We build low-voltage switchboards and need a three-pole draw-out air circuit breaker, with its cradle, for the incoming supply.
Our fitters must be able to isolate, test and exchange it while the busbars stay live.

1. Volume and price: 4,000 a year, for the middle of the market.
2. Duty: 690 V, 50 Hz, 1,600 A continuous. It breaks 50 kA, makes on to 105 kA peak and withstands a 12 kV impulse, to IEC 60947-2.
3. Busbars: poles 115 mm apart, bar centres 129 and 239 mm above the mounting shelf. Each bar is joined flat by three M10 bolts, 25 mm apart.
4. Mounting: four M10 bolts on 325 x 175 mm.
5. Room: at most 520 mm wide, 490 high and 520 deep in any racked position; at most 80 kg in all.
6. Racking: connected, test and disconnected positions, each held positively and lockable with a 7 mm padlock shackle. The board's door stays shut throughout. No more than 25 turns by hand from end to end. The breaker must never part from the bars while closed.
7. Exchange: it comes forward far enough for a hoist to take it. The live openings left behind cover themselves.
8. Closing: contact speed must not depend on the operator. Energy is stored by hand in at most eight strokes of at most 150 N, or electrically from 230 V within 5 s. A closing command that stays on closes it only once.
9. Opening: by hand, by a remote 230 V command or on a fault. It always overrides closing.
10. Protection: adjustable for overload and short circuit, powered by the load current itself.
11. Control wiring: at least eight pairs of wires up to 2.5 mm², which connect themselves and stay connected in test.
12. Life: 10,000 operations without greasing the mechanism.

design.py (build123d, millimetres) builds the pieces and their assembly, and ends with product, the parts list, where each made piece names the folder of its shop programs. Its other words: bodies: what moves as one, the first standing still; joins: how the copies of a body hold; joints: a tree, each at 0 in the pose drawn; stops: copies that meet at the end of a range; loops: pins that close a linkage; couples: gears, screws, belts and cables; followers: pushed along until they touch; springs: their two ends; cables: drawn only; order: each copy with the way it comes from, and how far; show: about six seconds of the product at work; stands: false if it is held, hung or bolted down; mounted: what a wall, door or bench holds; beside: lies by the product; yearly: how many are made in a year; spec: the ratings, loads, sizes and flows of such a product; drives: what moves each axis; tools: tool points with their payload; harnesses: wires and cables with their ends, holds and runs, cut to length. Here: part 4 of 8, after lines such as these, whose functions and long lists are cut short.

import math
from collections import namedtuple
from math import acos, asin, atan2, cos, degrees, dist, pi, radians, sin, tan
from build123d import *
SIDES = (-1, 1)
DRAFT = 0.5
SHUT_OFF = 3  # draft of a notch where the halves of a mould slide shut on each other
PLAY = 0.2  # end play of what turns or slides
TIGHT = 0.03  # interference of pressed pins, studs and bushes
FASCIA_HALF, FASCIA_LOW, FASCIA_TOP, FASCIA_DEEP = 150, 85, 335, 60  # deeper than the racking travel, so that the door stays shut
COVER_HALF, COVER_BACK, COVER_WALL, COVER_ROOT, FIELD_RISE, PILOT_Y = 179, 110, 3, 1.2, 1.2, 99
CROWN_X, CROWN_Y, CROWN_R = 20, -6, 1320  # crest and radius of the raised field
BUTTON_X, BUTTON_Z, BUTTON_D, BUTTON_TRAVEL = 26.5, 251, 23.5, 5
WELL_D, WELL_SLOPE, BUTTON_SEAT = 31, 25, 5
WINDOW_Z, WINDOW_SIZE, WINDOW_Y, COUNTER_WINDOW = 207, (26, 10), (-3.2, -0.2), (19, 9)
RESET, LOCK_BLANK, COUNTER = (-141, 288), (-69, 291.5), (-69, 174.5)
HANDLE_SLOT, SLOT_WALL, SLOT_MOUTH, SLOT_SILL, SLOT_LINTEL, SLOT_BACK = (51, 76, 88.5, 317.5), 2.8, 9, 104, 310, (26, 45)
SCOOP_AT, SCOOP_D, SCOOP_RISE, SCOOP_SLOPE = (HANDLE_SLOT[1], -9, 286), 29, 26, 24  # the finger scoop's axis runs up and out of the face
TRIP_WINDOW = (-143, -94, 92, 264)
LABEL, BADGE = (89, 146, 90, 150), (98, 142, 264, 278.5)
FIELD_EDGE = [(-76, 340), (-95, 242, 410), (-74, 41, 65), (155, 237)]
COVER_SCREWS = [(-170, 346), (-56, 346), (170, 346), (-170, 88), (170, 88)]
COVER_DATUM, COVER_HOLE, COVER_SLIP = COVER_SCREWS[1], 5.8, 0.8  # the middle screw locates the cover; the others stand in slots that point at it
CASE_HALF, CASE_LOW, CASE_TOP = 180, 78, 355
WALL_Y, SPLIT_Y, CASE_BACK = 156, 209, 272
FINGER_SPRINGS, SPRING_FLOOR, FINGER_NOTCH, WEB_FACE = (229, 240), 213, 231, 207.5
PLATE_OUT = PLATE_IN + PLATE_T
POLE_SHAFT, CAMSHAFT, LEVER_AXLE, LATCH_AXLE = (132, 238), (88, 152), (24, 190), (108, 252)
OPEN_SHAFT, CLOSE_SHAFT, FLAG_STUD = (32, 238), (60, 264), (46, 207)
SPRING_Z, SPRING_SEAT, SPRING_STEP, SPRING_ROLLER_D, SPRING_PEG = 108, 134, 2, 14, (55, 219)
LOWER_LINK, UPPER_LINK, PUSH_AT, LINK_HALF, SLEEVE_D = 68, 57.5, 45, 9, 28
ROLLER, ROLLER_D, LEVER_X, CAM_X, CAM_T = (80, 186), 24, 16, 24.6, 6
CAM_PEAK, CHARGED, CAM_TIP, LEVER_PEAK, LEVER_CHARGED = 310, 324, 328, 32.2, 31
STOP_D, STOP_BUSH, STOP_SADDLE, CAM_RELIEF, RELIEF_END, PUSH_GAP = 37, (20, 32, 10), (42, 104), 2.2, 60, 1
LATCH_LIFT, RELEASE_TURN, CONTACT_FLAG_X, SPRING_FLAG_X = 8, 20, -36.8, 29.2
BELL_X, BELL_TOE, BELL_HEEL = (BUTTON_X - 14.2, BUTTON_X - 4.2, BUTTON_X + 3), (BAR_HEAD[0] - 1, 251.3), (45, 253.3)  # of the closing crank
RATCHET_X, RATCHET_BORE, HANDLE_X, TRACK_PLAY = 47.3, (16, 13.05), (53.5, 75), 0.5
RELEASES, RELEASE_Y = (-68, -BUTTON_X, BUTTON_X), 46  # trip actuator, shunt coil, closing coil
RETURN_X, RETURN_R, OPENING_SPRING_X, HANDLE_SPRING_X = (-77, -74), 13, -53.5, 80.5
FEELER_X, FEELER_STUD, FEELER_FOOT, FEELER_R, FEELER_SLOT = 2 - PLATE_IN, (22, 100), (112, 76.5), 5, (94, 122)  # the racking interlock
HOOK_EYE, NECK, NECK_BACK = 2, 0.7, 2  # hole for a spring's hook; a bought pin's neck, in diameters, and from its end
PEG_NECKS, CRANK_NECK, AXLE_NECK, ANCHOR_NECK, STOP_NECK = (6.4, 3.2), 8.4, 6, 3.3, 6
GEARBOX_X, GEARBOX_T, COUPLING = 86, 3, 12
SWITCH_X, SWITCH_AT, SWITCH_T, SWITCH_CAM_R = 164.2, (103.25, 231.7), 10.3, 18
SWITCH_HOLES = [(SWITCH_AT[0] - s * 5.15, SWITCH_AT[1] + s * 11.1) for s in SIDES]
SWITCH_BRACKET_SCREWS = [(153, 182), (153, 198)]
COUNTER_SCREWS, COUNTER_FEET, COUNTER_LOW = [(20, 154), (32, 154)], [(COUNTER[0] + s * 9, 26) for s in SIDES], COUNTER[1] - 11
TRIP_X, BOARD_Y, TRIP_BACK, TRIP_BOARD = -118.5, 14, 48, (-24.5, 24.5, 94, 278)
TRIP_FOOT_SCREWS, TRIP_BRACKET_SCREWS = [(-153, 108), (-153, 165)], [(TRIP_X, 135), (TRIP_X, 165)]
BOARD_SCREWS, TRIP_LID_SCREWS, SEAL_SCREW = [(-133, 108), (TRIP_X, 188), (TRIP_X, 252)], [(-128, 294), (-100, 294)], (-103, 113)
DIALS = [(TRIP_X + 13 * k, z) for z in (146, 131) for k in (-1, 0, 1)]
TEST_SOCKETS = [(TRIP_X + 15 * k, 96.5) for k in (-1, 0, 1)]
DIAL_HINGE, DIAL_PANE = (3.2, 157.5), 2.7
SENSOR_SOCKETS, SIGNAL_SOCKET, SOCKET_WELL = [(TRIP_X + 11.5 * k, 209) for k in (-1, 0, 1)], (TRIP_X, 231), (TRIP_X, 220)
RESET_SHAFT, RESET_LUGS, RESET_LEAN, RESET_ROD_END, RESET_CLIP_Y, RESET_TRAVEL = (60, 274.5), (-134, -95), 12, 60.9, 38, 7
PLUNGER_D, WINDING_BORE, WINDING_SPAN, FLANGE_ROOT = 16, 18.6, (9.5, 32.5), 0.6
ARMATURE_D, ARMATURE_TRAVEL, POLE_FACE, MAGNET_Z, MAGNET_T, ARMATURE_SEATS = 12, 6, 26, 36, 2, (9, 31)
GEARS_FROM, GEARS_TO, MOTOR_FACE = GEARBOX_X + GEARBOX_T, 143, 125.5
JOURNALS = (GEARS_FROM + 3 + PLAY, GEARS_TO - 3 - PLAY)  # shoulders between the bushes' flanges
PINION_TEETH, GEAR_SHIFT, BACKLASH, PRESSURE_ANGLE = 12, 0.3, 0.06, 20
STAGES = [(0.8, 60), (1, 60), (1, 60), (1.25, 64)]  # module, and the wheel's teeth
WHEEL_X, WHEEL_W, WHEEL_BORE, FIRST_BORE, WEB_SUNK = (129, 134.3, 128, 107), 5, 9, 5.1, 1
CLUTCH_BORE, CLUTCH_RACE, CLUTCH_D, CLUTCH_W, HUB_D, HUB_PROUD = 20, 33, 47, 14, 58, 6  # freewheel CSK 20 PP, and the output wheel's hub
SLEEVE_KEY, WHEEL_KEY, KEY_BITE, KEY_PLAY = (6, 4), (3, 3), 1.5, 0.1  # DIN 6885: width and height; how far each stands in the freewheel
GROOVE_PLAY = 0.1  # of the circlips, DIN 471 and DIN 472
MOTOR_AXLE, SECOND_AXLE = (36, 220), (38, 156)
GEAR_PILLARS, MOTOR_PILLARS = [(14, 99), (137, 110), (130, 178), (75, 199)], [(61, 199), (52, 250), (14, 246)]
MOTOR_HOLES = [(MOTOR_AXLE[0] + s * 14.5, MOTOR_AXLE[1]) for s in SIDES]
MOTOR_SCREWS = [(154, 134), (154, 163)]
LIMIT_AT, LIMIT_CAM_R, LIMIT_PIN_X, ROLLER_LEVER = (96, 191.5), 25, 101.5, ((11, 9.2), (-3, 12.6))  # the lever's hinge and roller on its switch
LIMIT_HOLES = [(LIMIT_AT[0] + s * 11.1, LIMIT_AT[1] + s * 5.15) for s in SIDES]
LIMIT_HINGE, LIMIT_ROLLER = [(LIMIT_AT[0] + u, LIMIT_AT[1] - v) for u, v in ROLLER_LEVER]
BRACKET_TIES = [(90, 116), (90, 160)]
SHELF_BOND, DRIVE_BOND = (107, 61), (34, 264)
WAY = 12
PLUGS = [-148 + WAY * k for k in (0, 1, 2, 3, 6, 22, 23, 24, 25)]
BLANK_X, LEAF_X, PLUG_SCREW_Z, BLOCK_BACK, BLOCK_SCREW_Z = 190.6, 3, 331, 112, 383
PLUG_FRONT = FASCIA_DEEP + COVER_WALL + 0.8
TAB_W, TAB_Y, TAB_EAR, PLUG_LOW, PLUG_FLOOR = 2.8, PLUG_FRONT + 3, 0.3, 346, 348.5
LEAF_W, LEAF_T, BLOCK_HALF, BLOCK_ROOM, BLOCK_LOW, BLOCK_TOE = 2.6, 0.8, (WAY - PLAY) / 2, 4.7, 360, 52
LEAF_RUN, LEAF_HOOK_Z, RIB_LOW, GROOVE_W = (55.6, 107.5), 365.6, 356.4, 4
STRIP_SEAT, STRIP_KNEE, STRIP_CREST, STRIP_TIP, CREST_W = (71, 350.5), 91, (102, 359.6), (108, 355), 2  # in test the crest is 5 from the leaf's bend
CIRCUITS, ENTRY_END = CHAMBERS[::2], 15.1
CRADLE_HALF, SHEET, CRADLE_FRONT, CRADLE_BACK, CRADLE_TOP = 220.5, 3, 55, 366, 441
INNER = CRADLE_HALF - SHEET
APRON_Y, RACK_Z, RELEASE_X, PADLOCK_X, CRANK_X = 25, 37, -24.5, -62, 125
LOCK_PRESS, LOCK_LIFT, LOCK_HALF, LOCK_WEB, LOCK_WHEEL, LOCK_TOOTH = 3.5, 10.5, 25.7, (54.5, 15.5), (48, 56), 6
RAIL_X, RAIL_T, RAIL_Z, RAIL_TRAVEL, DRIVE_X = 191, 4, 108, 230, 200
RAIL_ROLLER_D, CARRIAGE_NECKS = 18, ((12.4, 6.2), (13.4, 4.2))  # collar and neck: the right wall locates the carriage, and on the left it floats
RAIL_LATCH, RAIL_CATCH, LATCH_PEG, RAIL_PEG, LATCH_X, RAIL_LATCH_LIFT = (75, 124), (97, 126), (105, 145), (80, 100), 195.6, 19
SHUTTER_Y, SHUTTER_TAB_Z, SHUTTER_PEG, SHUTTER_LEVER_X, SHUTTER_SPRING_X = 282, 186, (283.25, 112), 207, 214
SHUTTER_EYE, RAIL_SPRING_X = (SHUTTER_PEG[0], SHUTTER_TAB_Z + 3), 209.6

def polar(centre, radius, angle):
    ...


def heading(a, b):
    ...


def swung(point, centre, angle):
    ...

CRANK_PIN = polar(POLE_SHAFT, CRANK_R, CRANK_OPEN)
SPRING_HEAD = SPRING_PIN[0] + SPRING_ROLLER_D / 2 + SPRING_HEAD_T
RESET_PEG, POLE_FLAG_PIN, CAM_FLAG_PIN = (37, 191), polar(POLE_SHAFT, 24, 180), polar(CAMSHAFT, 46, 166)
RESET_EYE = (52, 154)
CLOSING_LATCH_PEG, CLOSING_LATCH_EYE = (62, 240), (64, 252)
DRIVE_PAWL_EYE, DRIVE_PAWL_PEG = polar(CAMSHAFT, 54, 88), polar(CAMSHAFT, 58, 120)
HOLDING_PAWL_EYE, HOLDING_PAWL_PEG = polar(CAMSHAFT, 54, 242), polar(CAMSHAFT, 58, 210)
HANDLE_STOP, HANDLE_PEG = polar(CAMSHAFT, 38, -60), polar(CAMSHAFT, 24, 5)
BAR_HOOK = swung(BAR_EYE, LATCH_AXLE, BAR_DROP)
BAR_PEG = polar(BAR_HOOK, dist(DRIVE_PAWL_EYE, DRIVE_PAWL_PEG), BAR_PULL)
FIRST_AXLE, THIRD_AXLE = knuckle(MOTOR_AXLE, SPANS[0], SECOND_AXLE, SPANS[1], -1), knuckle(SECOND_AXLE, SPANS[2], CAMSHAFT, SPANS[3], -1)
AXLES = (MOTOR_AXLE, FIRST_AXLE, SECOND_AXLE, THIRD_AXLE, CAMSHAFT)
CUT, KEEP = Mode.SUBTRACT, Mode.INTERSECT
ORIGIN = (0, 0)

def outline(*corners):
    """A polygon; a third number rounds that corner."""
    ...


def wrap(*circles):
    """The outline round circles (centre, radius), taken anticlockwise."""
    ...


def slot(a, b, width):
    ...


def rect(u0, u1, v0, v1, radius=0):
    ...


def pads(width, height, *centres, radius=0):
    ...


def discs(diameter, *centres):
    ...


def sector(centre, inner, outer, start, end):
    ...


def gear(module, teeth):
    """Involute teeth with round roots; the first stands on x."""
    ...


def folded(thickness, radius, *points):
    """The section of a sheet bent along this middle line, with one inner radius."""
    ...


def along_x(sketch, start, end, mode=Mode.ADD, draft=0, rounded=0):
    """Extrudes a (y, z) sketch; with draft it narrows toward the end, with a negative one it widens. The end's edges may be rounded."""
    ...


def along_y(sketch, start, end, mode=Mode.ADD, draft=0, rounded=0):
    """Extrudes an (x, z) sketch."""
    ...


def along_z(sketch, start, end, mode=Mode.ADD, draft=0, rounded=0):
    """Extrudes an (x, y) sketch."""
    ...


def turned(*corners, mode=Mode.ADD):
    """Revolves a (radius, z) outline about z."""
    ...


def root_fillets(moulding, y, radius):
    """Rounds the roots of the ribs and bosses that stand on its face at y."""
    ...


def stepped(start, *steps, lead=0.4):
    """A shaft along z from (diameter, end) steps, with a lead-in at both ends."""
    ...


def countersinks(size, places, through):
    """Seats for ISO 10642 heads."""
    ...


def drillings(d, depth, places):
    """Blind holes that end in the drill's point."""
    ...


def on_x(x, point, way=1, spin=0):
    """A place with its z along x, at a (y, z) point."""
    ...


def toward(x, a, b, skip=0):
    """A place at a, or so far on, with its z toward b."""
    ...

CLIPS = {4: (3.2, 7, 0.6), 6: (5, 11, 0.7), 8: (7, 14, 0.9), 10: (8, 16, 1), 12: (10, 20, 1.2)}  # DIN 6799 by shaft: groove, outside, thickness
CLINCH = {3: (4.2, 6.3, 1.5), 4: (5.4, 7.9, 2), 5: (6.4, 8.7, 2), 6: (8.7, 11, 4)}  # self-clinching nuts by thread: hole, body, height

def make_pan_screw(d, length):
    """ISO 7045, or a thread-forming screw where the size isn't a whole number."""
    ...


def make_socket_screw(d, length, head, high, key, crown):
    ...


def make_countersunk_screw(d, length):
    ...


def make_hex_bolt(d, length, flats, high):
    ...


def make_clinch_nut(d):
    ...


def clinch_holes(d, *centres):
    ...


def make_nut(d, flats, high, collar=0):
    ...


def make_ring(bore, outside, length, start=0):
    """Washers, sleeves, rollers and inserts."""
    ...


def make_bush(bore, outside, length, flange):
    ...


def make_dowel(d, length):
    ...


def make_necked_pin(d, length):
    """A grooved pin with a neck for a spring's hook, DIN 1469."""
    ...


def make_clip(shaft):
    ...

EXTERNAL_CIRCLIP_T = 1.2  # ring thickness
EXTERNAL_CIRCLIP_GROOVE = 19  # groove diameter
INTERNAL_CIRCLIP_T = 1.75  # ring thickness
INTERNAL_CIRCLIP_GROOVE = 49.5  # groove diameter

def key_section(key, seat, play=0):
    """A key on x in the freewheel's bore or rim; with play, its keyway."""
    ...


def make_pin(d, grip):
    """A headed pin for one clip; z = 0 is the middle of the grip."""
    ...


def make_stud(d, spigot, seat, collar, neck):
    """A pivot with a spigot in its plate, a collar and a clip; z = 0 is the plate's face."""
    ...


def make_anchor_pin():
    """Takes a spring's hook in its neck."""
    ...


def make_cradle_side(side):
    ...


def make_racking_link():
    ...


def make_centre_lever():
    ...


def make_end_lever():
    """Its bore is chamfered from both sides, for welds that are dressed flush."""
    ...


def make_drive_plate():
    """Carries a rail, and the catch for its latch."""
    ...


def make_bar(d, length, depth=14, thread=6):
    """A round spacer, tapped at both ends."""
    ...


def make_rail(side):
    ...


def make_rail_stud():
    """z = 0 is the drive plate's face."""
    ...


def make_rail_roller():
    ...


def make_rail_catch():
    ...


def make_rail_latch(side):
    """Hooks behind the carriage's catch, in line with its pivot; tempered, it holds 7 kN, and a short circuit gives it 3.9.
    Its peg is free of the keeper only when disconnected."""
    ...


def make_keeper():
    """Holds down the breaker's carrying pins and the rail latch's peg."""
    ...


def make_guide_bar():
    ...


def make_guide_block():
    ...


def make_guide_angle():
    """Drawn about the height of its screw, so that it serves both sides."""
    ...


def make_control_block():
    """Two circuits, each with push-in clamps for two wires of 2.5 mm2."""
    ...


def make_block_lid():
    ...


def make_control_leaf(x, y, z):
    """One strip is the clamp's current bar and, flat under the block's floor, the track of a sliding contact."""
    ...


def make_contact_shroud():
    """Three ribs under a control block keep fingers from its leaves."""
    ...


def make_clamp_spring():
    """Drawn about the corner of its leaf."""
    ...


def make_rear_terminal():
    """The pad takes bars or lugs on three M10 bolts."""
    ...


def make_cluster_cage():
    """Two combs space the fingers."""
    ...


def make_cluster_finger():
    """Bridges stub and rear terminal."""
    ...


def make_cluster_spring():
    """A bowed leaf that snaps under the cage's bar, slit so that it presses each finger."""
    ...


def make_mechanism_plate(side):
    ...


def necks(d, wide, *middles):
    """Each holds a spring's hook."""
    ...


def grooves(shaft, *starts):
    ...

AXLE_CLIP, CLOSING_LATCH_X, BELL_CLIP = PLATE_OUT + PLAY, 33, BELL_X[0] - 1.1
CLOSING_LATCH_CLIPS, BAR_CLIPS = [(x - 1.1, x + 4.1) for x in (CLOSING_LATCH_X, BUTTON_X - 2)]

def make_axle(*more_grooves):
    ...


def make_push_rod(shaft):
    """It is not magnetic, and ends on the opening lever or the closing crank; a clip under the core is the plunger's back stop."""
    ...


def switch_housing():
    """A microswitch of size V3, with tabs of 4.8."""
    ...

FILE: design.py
def make_switch_bracket():
    with BuildPart() as bracket:
        along_x(outline((93, 248, 3), (93, 208, 6), (125, 175, 6), (150, 175), (150, 205), (124, 205, 6), (113, 216, 6), (113, 248, 3)), SWITCH_X,
                SWITCH_X + 2)
        along_z(folded(2, 2, (SWITCH_X + 1, 149), (SWITCH_X + 1, WALL_Y - 1), (146, WALL_Y - 1)), 175, 205)
        along_x(clinch_holes(3, *SWITCH_HOLES), SWITCH_X, SWITCH_X + 2, CUT)
        along_y(discs(5.2, *SWITCH_BRACKET_SCREWS), WALL_Y - 2, WALL_Y, CUT)
    return bracket.part


def make_counter():
    with BuildPart() as counter:
        along_y(pads(30, 22, COUNTER, radius=1.5), 4.6, 38)
        along_y(pads(*(size - 1 for size in COUNTER_WINDOW), COUNTER, radius=0.5), 4.6, -1)  # its lens stands in the cover
        along_z(discs(3, *COUNTER_FEET), COUNTER_LOW, COUNTER_LOW + 6, CUT)
    return counter.part


def make_counter_bracket():
    with BuildPart() as bracket:
        along_y(folded(2, 2, (-PLATE_OUT - 1, 148), (-PLATE_OUT - 1, COUNTER_LOW - 1), (COUNTER[0] - 15, COUNTER_LOW - 1)), 14, 38)
        along_x(discs(3.4, *COUNTER_SCREWS), -PLATE_OUT - 2, -PLATE_OUT, CUT)
        along_z(discs(3.4, *COUNTER_FEET), COUNTER_LOW - 2, COUNTER_LOW, CUT)
    return bracket.part


# ---------------------------------------------------------------- charging drive, all of it

def gear_plate(x, outward, *top):
    """Both plates carry three bushes, and are screwed to the pillars from outside."""
    along_x(outline((7, 92, 5), (100, 92, 10), (146, 103, 5), (146, 178, 6), (112, 206, 6), *top), x, x + outward * GEARBOX_T)
    along_x([discs(24 - TIGHT, CAMSHAFT), discs(14 - TIGHT, SECOND_AXLE, THIRD_AXLE)], x, x + outward * GEARBOX_T, CUT)
    countersinks(4, [on_x(x + outward * GEARBOX_T, p, outward) for p in GEAR_PILLARS], GEARBOX_T)


def make_inner_gear_plate():
    with BuildPart() as plate:
        gear_plate(GEARS_FROM, -1, (68, 206, 5), (23, 166, 10), (7, 110, 10))
        along_x(discs(3, *LIMIT_HOLES), GEARBOX_X, GEARS_FROM, CUT)
    return plate.part


def make_outer_gear_plate():
    """Its foot leads the reaction of the drive into the case."""
    middle = GEARS_TO + GEARBOX_T / 2
    with BuildPart() as plate:
        gear_plate(GEARS_TO, 1, (72, 206, 8), (58, 257, 6), (7, 257, 6))
        along_z(folded(GEARBOX_T, 3, (middle, 144), (middle, WALL_Y - GEARBOX_T / 2), (160.5, WALL_Y - GEARBOX_T / 2)), 127, 170)
        along_y(discs(5.2, *MOTOR_SCREWS), WALL_Y - GEARBOX_T, WALL_Y, CUT)
        along_x(discs(5 - TIGHT, FIRST_AXLE), GEARS_TO, GEARS_TO + GEARBOX_T, CUT)
        countersinks(4, [on_x(GEARS_TO + GEARBOX_T, p) for p in MOTOR_PILLARS], GEARBOX_T)
    return plate.part


def make_motor_plate():
    with BuildPart() as plate:
        along_x(wrap(*[(p, 7) for p in (FIRST_AXLE, *MOTOR_PILLARS[:2], DRIVE_BOND, MOTOR_PILLARS[2])], (MOTOR_AXLE, 24)), 0, GEARBOX_T)
        along_x([discs(13, MOTOR_AXLE), discs(5, FIRST_AXLE), discs(4, DRIVE_BOND)], 0, GEARBOX_T, CUT)
        countersinks(4, [on_x(0, p, -1) for p in MOTOR_PILLARS] + [on_x(GEARBOX_T, p) for p in MOTOR_HOLES], GEARBOX_T)
    return plate.part


def make_gear_pillar():
    return make_bar(8, GEARS_TO - GEARS_FROM, 9, 4)


def make_motor_pillar():
    length = GEARS_TO - MOTOR_FACE - GEARBOX_T
    return make_bar(8, length, length / 2, 4)


def make_motor_case():
    """z = 0 is its mounting face."""
    with BuildPart() as case:
        turned((0, -49), (8, -49), (8, -45), (26, -45, 2), (26, 0, 1.5), (6.48, 0), (6.48, 2.8), (2.03, 2.8), (2.03, -46), (0, -46))
        along_z(discs(4, (-14.5, 0), (14.5, 0)), 0, -7, CUT)
    return case.part


def make_motor_shaft():
    with BuildPart() as shaft:
        stepped(-45.9, (4, 10), lead=0.3)
    return shaft.part


def make_motor_pinion():
    with BuildPart() as pinion:
        along_z(gear(STAGES[0][0], PINION_TEETH), 0, 6.5)
        along_z(discs(4 - TIGHT), 0, 6.5, CUT)
    return pinion.part


def make_first_wheel(drilled=True):
    """Wheel and pinion in one, cored to an even web; it runs on a fixed pin."""
    wide = WHEEL_W - 0.5
    with BuildPart() as wheel:
        along_z(gear(*STAGES[0]), 0, wide)
        for face, floor in ((0, WEB_SUNK), (wide, wide - WEB_SUNK)):
            along_z(discs(41), face, floor, CUT, 5)
        along_z(gear(STAGES[1][0], PINION_TEETH), wide - WEB_SUNK, wide + 6.5)
        for end in (-0.3, GEARS_TO - PLAY - WHEEL_X[0]):
            along_z(discs(9.6), WHEEL_W, end, draft=2)
        along_z(discs(4.6), GEARS_TO - WHEEL_X[0], 0.8, CUT, DRAFT)  # the core leaves a diaphragm for the gate
        if drilled:
            along_z(discs(FIRST_BORE), -1, GEARS_TO - WHEEL_X[0], CUT)
    return wheel.part


def make_middle_wheel():
    with BuildPart() as wheel:
        along_z(gear(*STAGES[1]), 0, WHEEL_W)
        along_z(discs(WHEEL_BORE), 0, WHEEL_W, CUT)
    return wheel.part


def make_output_wheel():
    """The freewheel is keyed into its hub, between two circlips."""
    with BuildPart() as wheel:
        along_z(gear(*STAGES[3]), 0, CLUTCH_W)
        along_z(discs(HUB_D), -HUB_PROUD, CLUTCH_W + HUB_PROUD)
        along_z([discs(CLUTCH_D), key_section(WHEEL_KEY, CLUTCH_D, KEY_PLAY)], -HUB_PROUD, CLUTCH_W + HUB_PROUD, CUT)
        for face, way in zip((0, CLUTCH_W), SIDES):
            along_z(discs(INTERNAL_CIRCLIP_GROOVE), face, face + way * (INTERNAL_CIRCLIP_T + GROOVE_PLAY), CUT)
    return wheel.part


def pinion_span(stage):
    """A pinion reaches from beyond the wheel that it drives to the one that is pressed on its shaft."""
    return WHEEL_X[stage] - 2, WHEEL_X[stage - 1]


def make_pinion_shaft(stage):
    start, end = pinion_span(stage)
    with BuildPart() as shaft:
        stepped(GEARBOX_X, (7.95, JOURNALS[0]), (9.2, end), (WHEEL_BORE + 2 * TIGHT, JOURNALS[1]), (7.95, GEARS_TO + GEARBOX_T))
        turned((0, start - 1), (4.6, start - 1), (4.6, start, 0.5), (5.12, start), (0, start + 1))  # blend into the teeth
        along_z(gear(STAGES[stage][0], PINION_TEETH), start, end)
    return shaft.part


def make_middle_pinion():
    return make_pinion_shaft(2)


def make_output_pinion():
    return make_pinion_shaft(3)


def make_drive_sleeve():
    """Its socket takes the camshaft's flats. The freewheel, keyed between collar and circlip, lets handle and spring turn it ahead of the gears."""
    start, end, groove = WHEEL_X[3], WHEEL_X[3] + CLUTCH_W, EXTERNAL_CIRCLIP_T + GROOVE_PLAY
    wide, high = SLEEVE_KEY
    with BuildPart() as sleeve:
        stepped(GEARBOX_X, (17.95, JOURNALS[0]), (20, start - 2), (24, start), (CLUTCH_BORE, end + 5), (19, JOURNALS[1]), (17.95, GEARS_TO + GEARBOX_T))
        necks(EXTERNAL_CIRCLIP_GROOVE, groove, end + groove / 2)
        along_x(slot((0, start), (0, end), wide), CLUTCH_BORE / 2 + KEY_BITE - high, CLUTCH_BORE, CUT)
        along_z(pads(9.05, 12.2, radius=2.1), GEARBOX_X, GEARBOX_X + COUPLING + 0.5, CUT)
        along_y(discs(4, (0, LIMIT_PIN_X)), -11, 11, CUT)
    return sleeve.part


def make_limit_cam(drilled=True):
    """Past the cams' peak the switch's roller falls into the dip, and the spring turns the camshaft on to its latch."""
    dip = polar(ORIGIN, LIMIT_CAM_R + 5.4, heading(CAMSHAFT, LIMIT_ROLLER) - CHARGED + 3)
    with BuildPart() as cam:
        along_z(discs(2 * LIMIT_CAM_R), JOURNALS[0], JOURNALS[0] + 3)
        along_z(discs(26.2), JOURNALS[0] + 3, WHEEL_X[3] - 2, draft=DRAFT)
        along_z([discs(20.1), discs(14, dip)], JOURNALS[0], WHEEL_X[3], CUT, -DRAFT)
        if drilled:
            along_y(discs(4, (0, LIMIT_PIN_X)), -14, 14, CUT)
    return cam.part


def make_limit_switch():
    hinge_at = ROLLER_LEVER[0]
    with BuildPart() as body:
        switch_housing()
        along_z(slot((hinge_at[0], 6), hinge_at, 4), 1, SWITCH_T - 1)
        along_z(pads(6, 4, (hinge_at[0], 9.95)), 2.65, 7.65, CUT)
        along_z(discs(1.6, hinge_at), 1, SWITCH_T - 1, CUT)
    return body.part


def make_limit_lever():
    hinge_at, roller = ROLLER_LEVER
    with BuildPart() as lever:
        along_z([slot(hinge_at, roller, 0.5), discs(2.2, hinge_at), discs(4.8, roller)], 2.75, 7.55)
        along_z(discs(1.5, hinge_at), 1, SWITCH_T - 1)
    return lever.part


# ---------------------------------------------------------------- front

def crown(sunk, mode):
    """All that lies ahead of the field's face, and so far behind it."""
    along_z(rect(-COVER_HALF, COVER_HALF, CROWN_Y - 2, FIELD_RISE + sunk) - discs(2 * (CROWN_R - sunk), (CROWN_X, CROWN_Y + CROWN_R)), CASE_LOW,
            CASE_TOP, mode)


def recess(sketch, depth):
    """Its floor follows the field's crown."""
    with BuildPart(mode=Mode.PRIVATE) as cutter:
        along_y(sketch, CROWN_Y - 1, FIELD_RISE + depth)
        crown(depth, KEEP)
    add(cutter.part, mode=CUT)


def scoop(wall):
    """A round groove that leads a finger to the handle's side."""
    with BuildPart(mode=Mode.PRIVATE) as cutter:
        with Locations(Pos(*SCOOP_AT) * Rot(0, -SCOOP_RISE, 0) * Rot(0, 0, -SCOOP_SLOPE) * Rot(0, 90, 0)):
            Cylinder(SCOOP_D / 2 + wall, 120)
        split(bisect_by=Plane.YZ.offset(HANDLE_X[1]))
    add(cutter.part, mode=CUT)


def slot_walls():
    """Sides and sill of the handle's slot. They reach back to its hub, and so keep fingers from the gears."""
    (left, right, _, top), (shallow, deep) = HANDLE_SLOT, SLOT_BACK
    with BuildPart(mode=Mode.PRIVATE) as walls:
        along_y(rect(left - SLOT_WALL, right + SLOT_WALL, FASCIA_LOW, top + SLOT_WALL), CROWN_Y, deep, draft=DRAFT)
        along_x(outline((shallow, 196), (deep, 184), (deep, FASCIA_TOP), (shallow, FASCIA_TOP)), 0, FASCIA_HALF, CUT)
        along_x(outline((shallow, 140), (33, 128), (33, 118), (deep, SLOT_SILL + 1), (deep, 200), (shallow, 200)), 0, HANDLE_X[0], CUT)  # for the pawls
    return walls.part


def screw_bay(screw, reach):
    """So far round a cover screw, and on to the nearest walls."""
    x, z = screw
    return rect(x - reach - 20 * (x < -FASCIA_HALF), x + reach + 20 * (x > FASCIA_HALF), z - reach - 20 * (z < WINDOW_Z), z + reach + 20 * (z > WINDOW_Z),
                reach - 0.5)


FEELER_NOTCH = pads(3.5, 5, (FEELER_X, CASE_LOW + 2.5))  # for the interlock lever

def make_cover():
    inside, ahead = FIELD_RISE + COVER_WALL, CROWN_Y - 1
    left, right, low, top = HANDLE_SLOT
    buttons, windows = ([(s * BUTTON_X, z) for s in SIDES] for z in (BUTTON_Z, WINDOW_Z))
    ground = outline(*FIELD_EDGE[::-1], (-COVER_HALF, CASE_TOP), (-COVER_HALF, 0), (COVER_HALF, 0))  # the flat face round the field
    under_ground, walls = offset(ground, COVER_WALL), slot_walls()
    hollow = rect(2.5 - FASCIA_HALF, FASCIA_HALF - 2.5, FASCIA_LOW + 2.5, FASCIA_TOP - 2.5, 2)
    core = offset(hollow, -1).face()
    with BuildPart(mode=Mode.PRIVATE) as room:
        along_y(hollow, FASCIA_DEEP + COVER_WALL, ahead, draft=DRAFT)
        crown(COVER_WALL, CUT)
        fillet([edge for edge in room.edges().filter_by_position(Axis.Y, ahead, inside + 0.01) if not core.is_inside((edge.center().X, edge.center().Z))],
               COVER_ROOT)
        along_y(under_ground, inside + COVER_ROOT, ahead, CUT, -3)
        along_y(hollow, FASCIA_DEEP + COVER_WALL, inside, draft=DRAFT, rounded=COVER_ROOT)
        along_y(rect(COVER_WALL - COVER_HALF, COVER_HALF - COVER_WALL, CASE_LOW + COVER_WALL, CASE_TOP - COVER_WALL, 2.5), COVER_BACK,
                FASCIA_DEEP + COVER_WALL, draft=1, rounded=COVER_ROOT)
        scoop(COVER_WALL)
        along_y(discs(WELL_D + 2 * COVER_WALL, *buttons), CROWN_Y, 1, CUT, WELL_SLOPE)
        along_y(discs(BUTTON_D + 2 * COVER_WALL, *buttons), 1, BUTTON_SEAT, CUT, 1)
        along_y(pads(*(size + 3.6 for size in WINDOW_SIZE), *windows, radius=2), CROWN_Y, WINDOW_Y[1] + 1.8, CUT, 1)
        add(walls, mode=CUT)
        fillet(room.edges(Select.LAST).filter_by(Axis.Z).filter_by_position(Axis.Y, ahead, inside + 0.01).filter_by(lambda edge: edge.length > 30),
               COVER_ROOT)
        along_y([screw_bay(p, 7.6) - screw_bay(p, 4.6 + COVER_SLIP * (p != COVER_DATUM)) for p in COVER_SCREWS], FASCIA_DEEP, COVER_BACK, CUT, DRAFT)
        along_y([screw_bay(p, 8.8) for p in COVER_SCREWS], FASCIA_DEEP, FASCIA_DEEP + 5.5, CUT)
        along_y(rect(-24, 33, CASE_TOP - 5, CASE_TOP), FASCIA_DEEP, COVER_BACK, CUT, 1)
    with BuildPart() as cover:
        along_y(rect(-FASCIA_HALF - 0.4, FASCIA_HALF + 0.4, FASCIA_LOW - 0.4, FASCIA_TOP + 0.4, 1.5), FASCIA_DEEP, ahead, draft=DRAFT)
        crown(0, CUT)
        along_y(ground, FIELD_RISE, ahead, CUT, -3)
        along_y(rect(-COVER_HALF, COVER_HALF, CASE_LOW, CASE_TOP, 4), COVER_BACK, FASCIA_DEEP, draft=DRAFT)
        root_fillets(cover, FASCIA_DEEP, COVER_ROOT)
        add(room.part, mode=CUT)
        scoop(0)
        along_y(discs(WELL_D, *buttons), CROWN_Y, 2, CUT, WELL_SLOPE)
        recess([*pads(2 * BUTTON_X, 27, (0, BUTTON_Z)), discs(29, windows[0])], 0.8)
        recess(rect(*BADGE, 1), 0.4)  # seat of the maker's badge
        recess([sector(LOCK_BLANK, 11.7, 12.7, a, a + 180) for a in (0, 180)], 1.2)  # knock-out for a key lock
        along_y(rect(-92.6, -91.8, FASCIA_LOW - 1, FASCIA_TOP + 1), 0, FIELD_RISE + 0.6, CUT)  # seam beside the trip unit
        along_y(rect(-92.6, -91.8, FASCIA_TOP - 0.7, FASCIA_TOP + 1), 0, FASCIA_DEEP, CUT)  # and over the top
        along_y(rect(*LABEL, 2), 0, FIELD_RISE + 0.3, CUT)
        along_y([discs(3 - 0.5 * k, (RESET[0] + 10 + 6 * k, RESET[1])) for k in range(3)], 0, FIELD_RISE + 0.6, CUT)  # dimples beside the reset button
        along_y([discs(BUTTON_D + 0.5, *buttons), discs(7.4, RESET), rect(*TRIP_WINDOW), *pads(*COUNTER_WINDOW, COUNTER, radius=0.8),
                 *pads(*(size - 1.6 for size in WINDOW_SIZE), *windows, radius=0.5)], ahead, BUTTON_SEAT, CUT)
        along_y(pads(*WINDOW_SIZE, *windows, radius=0.8), ahead, WINDOW_Y[1], CUT)
        along_y(rect(*HANDLE_SLOT), CROWN_Y, SLOT_MOUTH, CUT, DRAFT)
        along_y(rect(left, right, SLOT_SILL, SLOT_LINTEL), SLOT_MOUTH, SLOT_BACK[1], CUT, -DRAFT)
        along_y([rect(left + 0.5, right - 0.5, z0, z1) for z0, z1 in ((low, SLOT_SILL - 2), (SLOT_LINTEL + 2, top))], SLOT_BACK[1],
                SLOT_MOUTH + 2.5, CUT, DRAFT)  # cored behind sill and lintel
        along_y(discs(13, *COVER_SCREWS), FASCIA_DEEP, FASCIA_DEEP + 3, CUT)
        along_y([discs(COVER_HOLE, COVER_DATUM), *[slot(*[polar(p, s * COVER_SLIP, heading(p, COVER_DATUM)) for s in SIDES], COVER_HOLE)
                                                   for p in COVER_SCREWS if p != COVER_DATUM]], FASCIA_DEEP, COVER_BACK, CUT)
        along_z(rect(-21, 30, 72, COVER_BACK - 8), CASE_TOP, CASE_TOP - 2.4, CUT, 1)
        along_z(pads(1, 70, (44, 78), (81, 78)), CASE_TOP - 1, CASE_TOP, CUT)
        along_y(FEELER_NOTCH, FEELER_SLOT[0], COVER_BACK, CUT, -SHUT_OFF)
        along_y(pads(WAY + 0.4, 12, *[(x, CASE_TOP) for x in PLUGS]), PLUG_FRONT - 0.3, COVER_BACK, CUT, -DRAFT)
    return cover.part


def make_button(tip, rounding):
    """Along z, which lies along y; the stem is cored to a cross."""
    r = BUTTON_D / 2
    with BuildPart() as button:
        turned((0, 2), (3.15, 2), (3.15 - tip * tan(radians(DRAFT)), tip, rounding), (0, tip))
        along_z(pads(6, 6, *[(4.45 * u, 4.45 * v) for u in SIDES for v in SIDES], radius=0.6), 2, tip, CUT, -DRAFT)
        turned((0, 0), (r - 0.05, 0, 1.5), (r, 5), (r + 1.7, 5), (r + 1.7, 7), (r, 7, 0.8), (r - 0.1, 17 - BUTTON_TRAVEL),
               (r - 1.9, 17 - BUTTON_TRAVEL), (r - 2.1, 2.5, 0.8), (0, 2.5))
    return button.part


def make_flag_window():
    with BuildPart() as window:
        along_y(pads(*(size - PLAY for size in WINDOW_SIZE), radius=0.8), *WINDOW_Y)
    return window.part


def make_label():
    left, right, low, top = LABEL
    with BuildPart() as label:
        along_y(rect(left + 0.5, right - 0.5, low + 0.5, top - 0.5, 1.5), FIELD_RISE, FIELD_RISE + 0.3)
    return label.part


TRIP_OUTLINE = (-146.6, -90.4, 89, 300)


def make_trip_case(drilled=True):
    left, right, low, top = TRIP_OUTLINE
    face_left, face_right, face_low, face_top = TRIP_WINDOW
    tick = rect(3.9, 5.5, -0.25, 0.25)
    with BuildPart() as case:
        along_y(rect(*TRIP_OUTLINE, 2), TRIP_BACK, 4.5, draft=DRAFT)
        along_y(rect(face_left + 0.4, face_right - 0.4, face_low + 0.4, face_top - 0.4), 4.5, FIELD_RISE, draft=1)
        along_y(rect(left + 2, right - 2, low + 2, top - 2, 1.5), TRIP_BACK, 7.5, CUT, DRAFT, rounded=1)
        along_y(rect(face_left + 3, face_right - 3, 163, face_top - 3, 1.5), 7.5, 3.7, CUT, 1, rounded=1)
        along_y(rect(face_left + 2.2, face_right - 2.2, 101, DIAL_HINGE[1] + 2.2), 5.4, FIELD_RISE, CUT, -1)  # well of the dials
        along_y(rect(face_left + 2.2, face_right - 2.2, 162, face_top - 2.2), FIELD_RISE, FIELD_RISE + 0.3, CUT)
        along_y(pads(12, 4, *TEST_SOCKETS), FIELD_RISE, 7.5, CUT, 1)  # mouths of the test sockets
        for post, floor in zip(BOARD_SCREWS, (7.5, 3.7, 3.7)):
            along_y(discs(6.4, post), floor, BOARD_Y, draft=DRAFT)
        along_y(pads(7, 9, *[(x, z + 1) for x, z in TRIP_LID_SCREWS], radius=2), 7.5, TRIP_BACK, draft=DRAFT)
        along_y(pads(3.4, 5, *[(x, z + 1) for x, z in TRIP_LID_SCREWS], radius=1), 4.5, TRIP_BACK - 11, CUT, DRAFT)
        along_y(pads(11, 12, (RESET[0] + 0.5, RESET[1]), radius=2), 7.5, 24, draft=DRAFT)
        along_y(discs(7.5, RESET), 4.5, 22, CUT, DRAFT)
        along_y(discs(4.3, RESET), 22, 24, CUT)
        along_y([discs(6.4, *DIALS), discs(4.6, SEAL_SCREW)], 5, 7.5, CUT)
        along_y([Pos(*dial) * Rot(0, 0, angle) * tick for dial in DIALS for angle in range(-45, 226, 30)], 5.4, 5.7, CUT)  # one for each detent
        along_y(discs(2.3, *BOARD_SCREWS), BOARD_Y, 7, CUT)
        along_y(discs(2.3, *TRIP_LID_SCREWS), TRIP_BACK, TRIP_BACK - 9, CUT)
        if drilled:
            along_x(discs(1.49, DIAL_HINGE), face_left, face_right, CUT)
    return case.part


def make_trip_lid(drilled=True):
    with BuildPart() as lid:
        along_y(rect(*TRIP_OUTLINE, 2), TRIP_BACK, TRIP_BACK + 2.5)
        along_y(discs(8.6, SEAL_SCREW), TRIP_BACK, 7.5, draft=DRAFT)
        along_y(pads(40, 52, SOCKET_WELL, radius=4), TRIP_BACK, BOARD_Y + 2, draft=DRAFT)  # stays the board round its sockets
        along_y(discs(9.5, *TRIP_BRACKET_SCREWS), TRIP_BACK + 2.5, 62, draft=DRAFT)
        along_y(pads(3, 12, *[(x, RESET_SHAFT[1]) for x in RESET_LUGS]), TRIP_BACK + 2.5, RESET_SHAFT[0] + 6.5, draft=DRAFT)  # bearings of the reset shaft
        for face in (TRIP_BACK, TRIP_BACK + 2.5):
            root_fillets(lid, face, 0.8)
        along_y(pads(36, 48, SOCKET_WELL, radius=2), TRIP_BACK + 2.5, BOARD_Y, CUT, DRAFT)
        along_y(discs(4.4, SEAL_SCREW), TRIP_BACK + 2.5, 24, CUT, DRAFT)
        along_y(discs(3.5, SEAL_SCREW), 7.5, 22, CUT, DRAFT)
        along_y(discs(3.5, *TRIP_BRACKET_SCREWS), 62, TRIP_BACK + 1.5, CUT, DRAFT)
        along_y([discs(3.2, *TRIP_LID_SCREWS), discs(4.3, RESET)], TRIP_BACK, TRIP_BACK + 2.5, CUT)
        if drilled:
            along_x(discs(6.1, RESET_SHAFT), *TRIP_OUTLINE[:2], CUT)
    return lid.part


def from_behind(point):
    """Where a point of the front lies on the trip board, whose parts face the back."""
    return TRIP_X - point[0], point[1]


def make_trip_board():
    with BuildPart() as board:
        along_z(rect(*TRIP_BOARD, 2), 0, 1.6)
        along_z([discs(3.2, *map(from_behind, BOARD_SCREWS)), discs(9.5, from_behind(SEAL_SCREW))], 0, 1.6, CUT)
    return board.part


def make_dial():
    with BuildPart() as dial:
        along_z(pads(9.8, 9.8), 0, 5.5)
        along_z(discs(6), 5.5, 10)
        along_z(pads(0.9, 6), 10, 8.8, CUT)
    return dial.part


def make_dial_cover(drilled=True):
    left, right = TRIP_WINDOW[0] + 2.4, TRIP_WINDOW[1] - 2.4
    with BuildPart() as cover:
        along_x([discs(4, DIAL_HINGE), outline((FIELD_RISE, 101.5), (5.4, 101.5), (5.4, 103), (DIAL_PANE, 103), (DIAL_PANE, DIAL_HINGE[1]),
                                               (FIELD_RISE, DIAL_HINGE[1]))], left, right)
        along_y(discs(11, SEAL_SCREW), 0, 4, CUT)
        if drilled:
            drillings(1.6, 4.5, [on_x(left, DIAL_HINGE, -1), on_x(right, DIAL_HINGE)])
    return cover.part


def make_reset_button():
    with BuildPart() as button:
        turned((0, -1), (3.4, -1, 0.6), (3.5, 10.2), (2 - TIGHT / 2, 10.2), (2 - TIGHT / 2, 1.5), (0, 1.5))
    return button.part


RESET_FINGERS = ((RESET[0], 90 - RESET_LEAN), (RELEASES[0] - 3.7, 180 - RESET_LEAN))  # along the shaft, and the way each points
RESET_SHAFT_CLIPS = [RESET_LUGS[1] + s * (1.5 + PLAY) for s in SIDES]


def make_reset_shaft():
    """By its two fingers the falling armature throws the reset button out, and the button lifts it back to its magnet."""
    groove, _, thickness = CLIPS[6]
    with BuildPart() as shaft:
        stepped(RESET_FINGERS[0][0] - 4, (5.95, RESET_FINGERS[1][0] + 4), lead=0.3)
        necks(groove, thickness + 0.05, *[x + s * (thickness + 0.05) / 2 for x, s in zip(RESET_SHAFT_CLIPS, SIDES)])
        with Locations(*[Pos(0, 0, z) * Rot(0, 0, way) * Rot(0, 90, 0) for z, way in RESET_FINGERS]):
            Cylinder(1.5, 8, mode=CUT)
    return shaft.part


def make_reset_rod():
    """z = 0 is the clip that its spring bears on."""
    with BuildPart() as rod:
        stepped(1.5 - RESET_CLIP_Y, (4, RESET_ROD_END - RESET_CLIP_Y), lead=0.3)
        grooves(4, 0)
    return rod.part


def make_trip_bracket():
    with BuildPart() as bracket:
        along_z(folded(2, 2, (-108, 63), (-141, 63), (-141, WALL_Y - 1), (-161, WALL_Y - 1)), 99, 175)
        along_y(discs(4.6, *TRIP_BRACKET_SCREWS), 62, 64, CUT)
        along_y(discs(5.2, *TRIP_FOOT_SCREWS), WALL_Y - 2, WALL_Y, CUT)
        along_x(pads(2.5, 6, *[(y + s * 4.5, z) for y, z in BRACKET_TIES for s in SIDES], radius=1), -142, -140, CUT)
    return bracket.part


TAB_SLOTS = pads(TAB_W, 0.8, *[(s * LEAF_X, TAB_Y) for s in SIDES])


def make_control_plug():
    """Its two strips spring from seats in its grooves, and their tabs are pushed through its floor."""
    seat_end, seat = STRIP_SEAT
    with BuildPart() as plug:
        for side in SIDES:
            along_x(outline((PLUG_FRONT, PLUG_LOW), (107, PLUG_LOW), (107, PLUG_SCREW_Z - 5), (COVER_BACK, PLUG_SCREW_Z - 5), (COVER_BACK, CASE_TOP),
                            (PLUG_FRONT, CASE_TOP)), 0, side * BLOCK_HALF, draft=DRAFT)
            for front, floor in ((PLUG_FRONT + 1.5, seat), (seat_end, PLUG_FLOOR)):
                along_z(rect(side * LEAF_X - GROOVE_W / 2, side * LEAF_X + GROOVE_W / 2, front, COVER_BACK - 1), CASE_TOP, floor, CUT, DRAFT)
        along_z(pads(TAB_W, 2.4, *[(s * LEAF_X, TAB_Y + 1.2) for s in SIDES]), seat - 1.7, seat, CUT)
        along_z(TAB_SLOTS, PLUG_LOW, seat, CUT)
        along_y(discs(3.2, (0, PLUG_SCREW_Z)), 106, COVER_BACK, CUT)
    return plug.part


def make_control_strip(staked=True):
    """A leaf spring whose crest presses on the block's track with 2.5 N. Its tail is a tab of 2.8 x 0.8, DIN 46244, staked to two ears under the plug."""
    arm = STRIP_SEAT[1] + LEAF_T / 2
    with BuildPart() as strip:
        along_x(folded(LEAF_T, 2 * LEAF_T, (TAB_Y, PLUG_LOW - 8), (TAB_Y, arm), (STRIP_KNEE - 2, arm)), -TAB_W / 2, TAB_W / 2)
        along_x(folded(LEAF_T, 2 * LEAF_T, (STRIP_KNEE - 2, arm), (STRIP_KNEE, arm), STRIP_CREST, STRIP_TIP), -CREST_W / 2, CREST_W / 2)
        if staked:
            along_z(pads(TAB_W + 2 * TAB_EAR, LEAF_T, (0, TAB_Y)), PLUG_LOW, PLUG_LOW - 1)
    return strip.part


# ---------------------------------------------------------------- pairs, pins, studs, rollers and spacers

def make_left_cradle_side():
    return make_cradle_side(-1)


def make_right_cradle_side():
    return make_cradle_side(1)


def make_left_rail():
    return make_rail(-1)


def make_right_rail():
    return make_rail(1)


def make_left_rail_latch():
    return make_rail_latch(-1)


def make_right_rail_latch():
    return make_rail_latch(1)


def make_left_mechanism_plate():
    return make_mechanism_plate(-1)


def make_right_mechanism_plate():
    return make_mechanism_plate(1)


def make_open_button():
    return make_button(OPEN_SHAFT[0] - 2, 2.5)


def make_close_button():
    return make_button(BELL_HEEL[0] - 1.5 - PLAY, 0.5)


def make_opening_rod():
    return make_push_rod(OPEN_SHAFT)


def make_closing_rod():
    return make_push_rod(CLOSE_SHAFT)


def make_short_leaf():
    return make_control_leaf(-LEAF_X, *CIRCUITS[0])


def make_long_leaf():
    return make_control_leaf(LEAF_X, *CIRCUITS[1])


def make_guide_spacer():
    return make_ring(6.6, 12, 14.5)


def make_panel_spacer():
    return make_bar(18, INNER - 192, 12.75)


def make_tie_bar():
    return make_bar(12, 2 * DRIVE_X)


def make_floating_stud():
    return make_stud(12, 9.9, 2, *CARRIAGE_NECKS[0])


def make_carriage_stud():
    return make_stud(12, 9.9, 2, *CARRIAGE_NECKS[1])


def make_latch_stud():
    return make_stud(10, 9.9, 3, LATCH_X - RAIL_X - RAIL_T, 4.1)


def make_shutter_stud():
    return make_stud(8, 7.9, 2, INNER - SHUTTER_LEVER_X - 3.1, 3.2)


def make_small_stud():
    return make_stud(6, 5 + 2 * TIGHT, 3, 1, 2.1)


def make_flag_stud():
    return make_stud(6, 5 + 2 * TIGHT, 4, 3.1, 9.8)


def make_roller_stud():
    return make_stud(10, 8 + TIGHT, 4, 4.4, 6.4)


def make_pawl_stud():
    return make_stud(8, 6 + TIGHT, 4, 2.6, 4.2)


def make_long_pin():
    return make_pin(8, 40.4)


def make_main_pin():
    return make_pin(8, 26.4)


def make_rod_pin():
    return make_pin(8, 18.8)


def make_knee_pin():
    return make_pin(8, 12.6)


def make_latch_axle():
    axle = make_axle(*BAR_CLIPS)
    with BuildPart() as necked:
        add(axle)
        necks(AXLE_NECK, 1.1, CLOSING_LATCH_X + 2)
    return necked.part


def make_lever_axle():
    return make_axle(*CLOSING_LATCH_CLIPS)


def make_cam_spacer():
    return make_ring(STOP_BUSH[1] + PLAY, STOP_D, CAM_X - 13.1)


def make_closing_buffer():  # bonded into the cam spacer
    return make_ring(*STOP_BUSH)


def make_toggle_stop():
    return make_ring(20, SLEEVE_D, 17.8)


def make_cam_roller():
    return make_ring(10, ROLLER_D, 6.2)


def make_latch_roller():
    return make_ring(8, 12, 17.8)


def make_spring_roller():
    return make_ring(8, SPRING_ROLLER_D, 31.6)


def make_release_cap():
    return make_ring(PLUNGER_D + 0.15, 28.1, 4, 36)


def make_release_winding():
    return make_ring(WINDING_BORE, 26.6, WINDING_SPAN[1] - WINDING_SPAN[0], WINDING_SPAN[0])


def make_actuator_winding():
    with BuildPart() as winding:
        turned((WINDING_BORE / 2, 7.5, FLANGE_ROOT), (13.2, 7.5), (13.2, 34.5), (WINDING_BORE / 2, 34.5, FLANGE_ROOT))
    return winding.part


# ---------------------------------------------------------------- assembly

Pull = namedtuple("Pull", "wire outside start end turn twist")


def over(at, d, turn=90):
    """A hook over a pin or neck: its place, its plane, and how far a loop of inside radius r reaches beyond that place."""
    return at, turn, lambda r: d / 2


def through(at, face, turn=0):
    """A hook through an eye, in a plate whose far face lies so far from the spring's axis."""
    return at, turn, lambda r: r - (r**2 - face**2) ** 0.5 - HOOK_EYE / 2


def tension(wire, outside, first_hook, second_hook):
    (a, turn_a, reach_a), (b, turn_b, reach_b), r = first_hook, second_hook, outside / 2 - wire
    return Pull(wire, outside, polar(a, reach_a(r) + wire / 2, heading(b, a)), polar(b, reach_b(r) + wire / 2, heading(a, b)), turn_a,
                turn_b - turn_a)


RESET_SPRING_X, DRIVE_PAWL_X, HOLDING_PAWL_X = -11, RATCHET_X + PLAY + 2, PLATE_OUT + 4.7  # middles of the pieces that they pull
# Where the return springs bear in the necks of their pins
OPEN_RETURN = swung((OPEN_SHAFT[0] - NECK * 1.5, OPEN_SHAFT[1] - RETURN_R), OPEN_SHAFT, -RELEASE_TURN)
CLOSE_RETURN = (CLOSE_SHAFT[0] + RETURN_R, CLOSE_SHAFT[1] + NECK * 1.5)
# Tension springs
PULLS = {
    "Opening spring": tension(2.2, 16, over(SPRING_PEG, PEG_NECKS[0]), over(CRANK_PIN, CRANK_NECK)),
    "Reset spring": tension(1.1, 9, through(RESET_EYE, 2), over(RESET_PEG, NECK * 3)),
    "Closing latch spring": tension(0.8, 9.6, through(CLOSING_LATCH_EYE, 2), over(LATCH_AXLE, AXLE_NECK)),
    "Opening shaft spring": tension(0.5, 5, over(OPEN_RETURN, 0, turn=0), over(SPRING_PEG, PEG_NECKS[1])),
    "Closing shaft spring": tension(0.5, 5, over(CLOSE_RETURN, 0, turn=0), over(SPRING_PEG, PEG_NECKS[1])),
    "Drive pawl spring": tension(0.6, 7, through(DRIVE_PAWL_EYE, 2), over(DRIVE_PAWL_PEG, NECK * 4)),
    "Holding pawl spring": tension(0.6, 7, through(HOLDING_PAWL_EYE, 2), over(HOLDING_PAWL_PEG, NECK * 4)),
    "Closing bar pawl spring": tension(0.6, 7, through(BAR_HOOK, 2), over(BAR_PEG, NECK * 4)),
    "Handle spring": tension(0.9, 10, over(HANDLE_PEG, NECK * 4), over(HANDLE_STOP, STOP_NECK)),
    "Rail latch spring": tension(0.6, 7, over(LATCH_PEG, NECK * 6), over(RAIL_PEG, NECK * 4)),
    "Shutter spring": tension(0.6, 6, through(SHUTTER_EYE, 1.45, turn=90), over(SHUTTER_PEG, ANCHOR_NECK)),
}
# All coil springs: wire, outside, fitted length
SPRINGS = {
    "Closing spring": (4, 34, round(SPRING_SEAT - SPRING_HEAD, 1)),
    "Inner closing spring": (2.8, 24.5, round(SPRING_SEAT - SPRING_HEAD - 2 * SPRING_STEP, 1)),
    "Finger spring": (1.1, 7, FINGER_NOTCH - SPRING_FLOOR),
    "Opening latch spring": (0.8, 7.5, 13),
    "Plunger spring": (0.5, 6.5, 15),
    "Actuator spring": (0.9, 7.2, ARMATURE_SEATS[1] - ARMATURE_SEATS[0]),
    "Button spring": (0.8, 11, 14.5),
    "Reset button spring": (0.45, 6.2, RESET_CLIP_Y - CLIPS[4][2] - 24),
    "Release button spring": (0.7, 11.5, APRON_Y - 5),
    "Lock spring": (0.5, 6, LOCK_WEB[1] - SHEET),
    **{name: (pull.wire, pull.outside, round(dist(pull.start, pull.end) + 0.05, 1)) for name, pull in PULLS.items()},
}


def make_spring(name):
    """The coils are drawn as a tube; a tension spring has an open loop at each end, within its length."""
    wire, outside, length = SPRINGS[name]
    if name not in PULLS:
        return make_ring(outside - 2 * wire, outside, length)
    mean = outside - wire
    with BuildPart(mode=Mode.PRIVATE) as hook:
        section = Plane.XY.offset(mean / 2) * discs(wire - 0.02, (mean / 2, 0)).face()
        extrude(section, mean / 2)
        revolve(section, Axis((0, 0, mean / 2), (0, 1, 0)), 230)
    with BuildPart() as spring:
        along_z(discs(outside), mean - wire / 2, length - mean + wire / 2)
        along_z(discs(outside - 2 * wire), 0, length, CUT)
        add([hook.part, Pos(0, 0, length) * Rot(0, 0, PULLS[name].twist) * Rot(180, 0, 0) * hook.part])
        along_z(discs(2 * outside), 0, length, KEEP)
    return spring.part


def pulling(name, x):
    return toward(x, PULLS[name].start, PULLS[name].end) * Rot(0, 0, PULLS[name].turn)


def in_mesh(stage, wheel_turn=0):
    """The turn at which a pinion's teeth stand in the gaps of its wheel."""
    pinion, wheel = AXLES[stage:stage + 2]
    return heading(pinion, wheel) + ((heading(wheel, pinion) - wheel_turn) * STAGES[stage][1] + 180) / PINION_TEETH


if __name__ == "__main__":
    clip4, clip6, clip8, clip10, clip12 = (make_clip(d) for d in CLIPS)
    clinch_m3, clinch_m4, clinch_m5, clinch_m6 = (make_clinch_nut(d) for d in CLINCH)
    button_m6x12, pan_m4x8, pan_m5x10 = make_socket_screw(6, 12, 10.5, 3.3, 4, 2.8), make_pan_screw(4, 8), make_pan_screw(5, 10)
    pan_m3x5, pan_m3x6, pan_m4x6, pan_m4x10, pan_m5x8, pan_m5x45 = (make_pan_screw(*size) for size in ((3, 5), (3, 6), (4, 6), (4, 10), (5, 8), (5, 45)))
    tapping29, tapping42, tapping42_long = (make_pan_screw(*size) for size in ((2.9, 9.5), (4.2, 13), (4.2, 16)))
    tapping48, tapping63 = (make_pan_screw(*size) for size in ((4.8, 13), (6.3, 16)))
    case_bolt, pad_screw = make_socket_screw(6, 130, 10, 6, 5, 0.6), make_socket_screw(6, 16, 10, 6, 5, 0.6)
    terminal_screw, runner_screw = make_countersunk_screw(6, 20), make_countersunk_screw(3, 10)
    guide_bolt, nut_m6 = make_hex_bolt(6, 25, 10, 4), make_nut(6, 10, 5.2)
    washer_m6, insert = make_ring(6.4, 12, 1.6), make_ring(5, 6.4 + 2 * TIGHT, 10, -10)
    bush12, bush16, short_bush16 = make_bush(12, 18, 8, 24), make_bush(16, 22, 16, 28), make_bush(16, 22, 8, 28)
    drive_pin, rail_roller, rail_catch, latch_stud, keeper = make_dowel(10, 14), make_rail_roller(), make_rail_catch(), make_latch_stud(), make_keeper()
    peg4x12, pin3x16, floating_stud = make_dowel(4, 12), make_ring(1.8, 3, 16), make_floating_stud()
    peg4x16, peg4x20, pin3x20 = (make_necked_pin(*size) for size in ((4, 16), (4, 20), (3, 20)))
    long_pin, main_pin, rod_pin = make_long_pin(), make_main_pin(), make_rod_pin()
    small_stud, rail_stud, carriage_stud, lever_stud = make_small_stud(), make_rail_stud(), make_carriage_stud(), make_shutter_stud()
    roller_stud, flag_stud, anchor_pin = make_roller_stud(), make_flag_stud(), make_anchor_pin()
    beam_spacer, racking_link, centre_lever = make_panel_spacer(), make_racking_link(), make_centre_lever()
    end_lever, drive_plate = make_end_lever(), make_drive_plate()
    guide_bar, guide_block, guide_spacer, guide_angle = make_guide_bar(), make_guide_block(), make_guide_spacer(), make_guide_angle()
    control_block, block_lid, clamp_spring = make_control_block(), make_block_lid(), make_clamp_spring()
    short_leaf, long_leaf, contact_shroud = make_short_leaf(), make_long_leaf(), make_contact_shroud()
    control_plug, control_strip = make_control_plug(), make_control_strip()
    rear_terminal, cluster_cage = make_rear_terminal(), make_cluster_cage()
    cluster_finger, cluster_spring = make_cluster_finger(), make_cluster_spring()
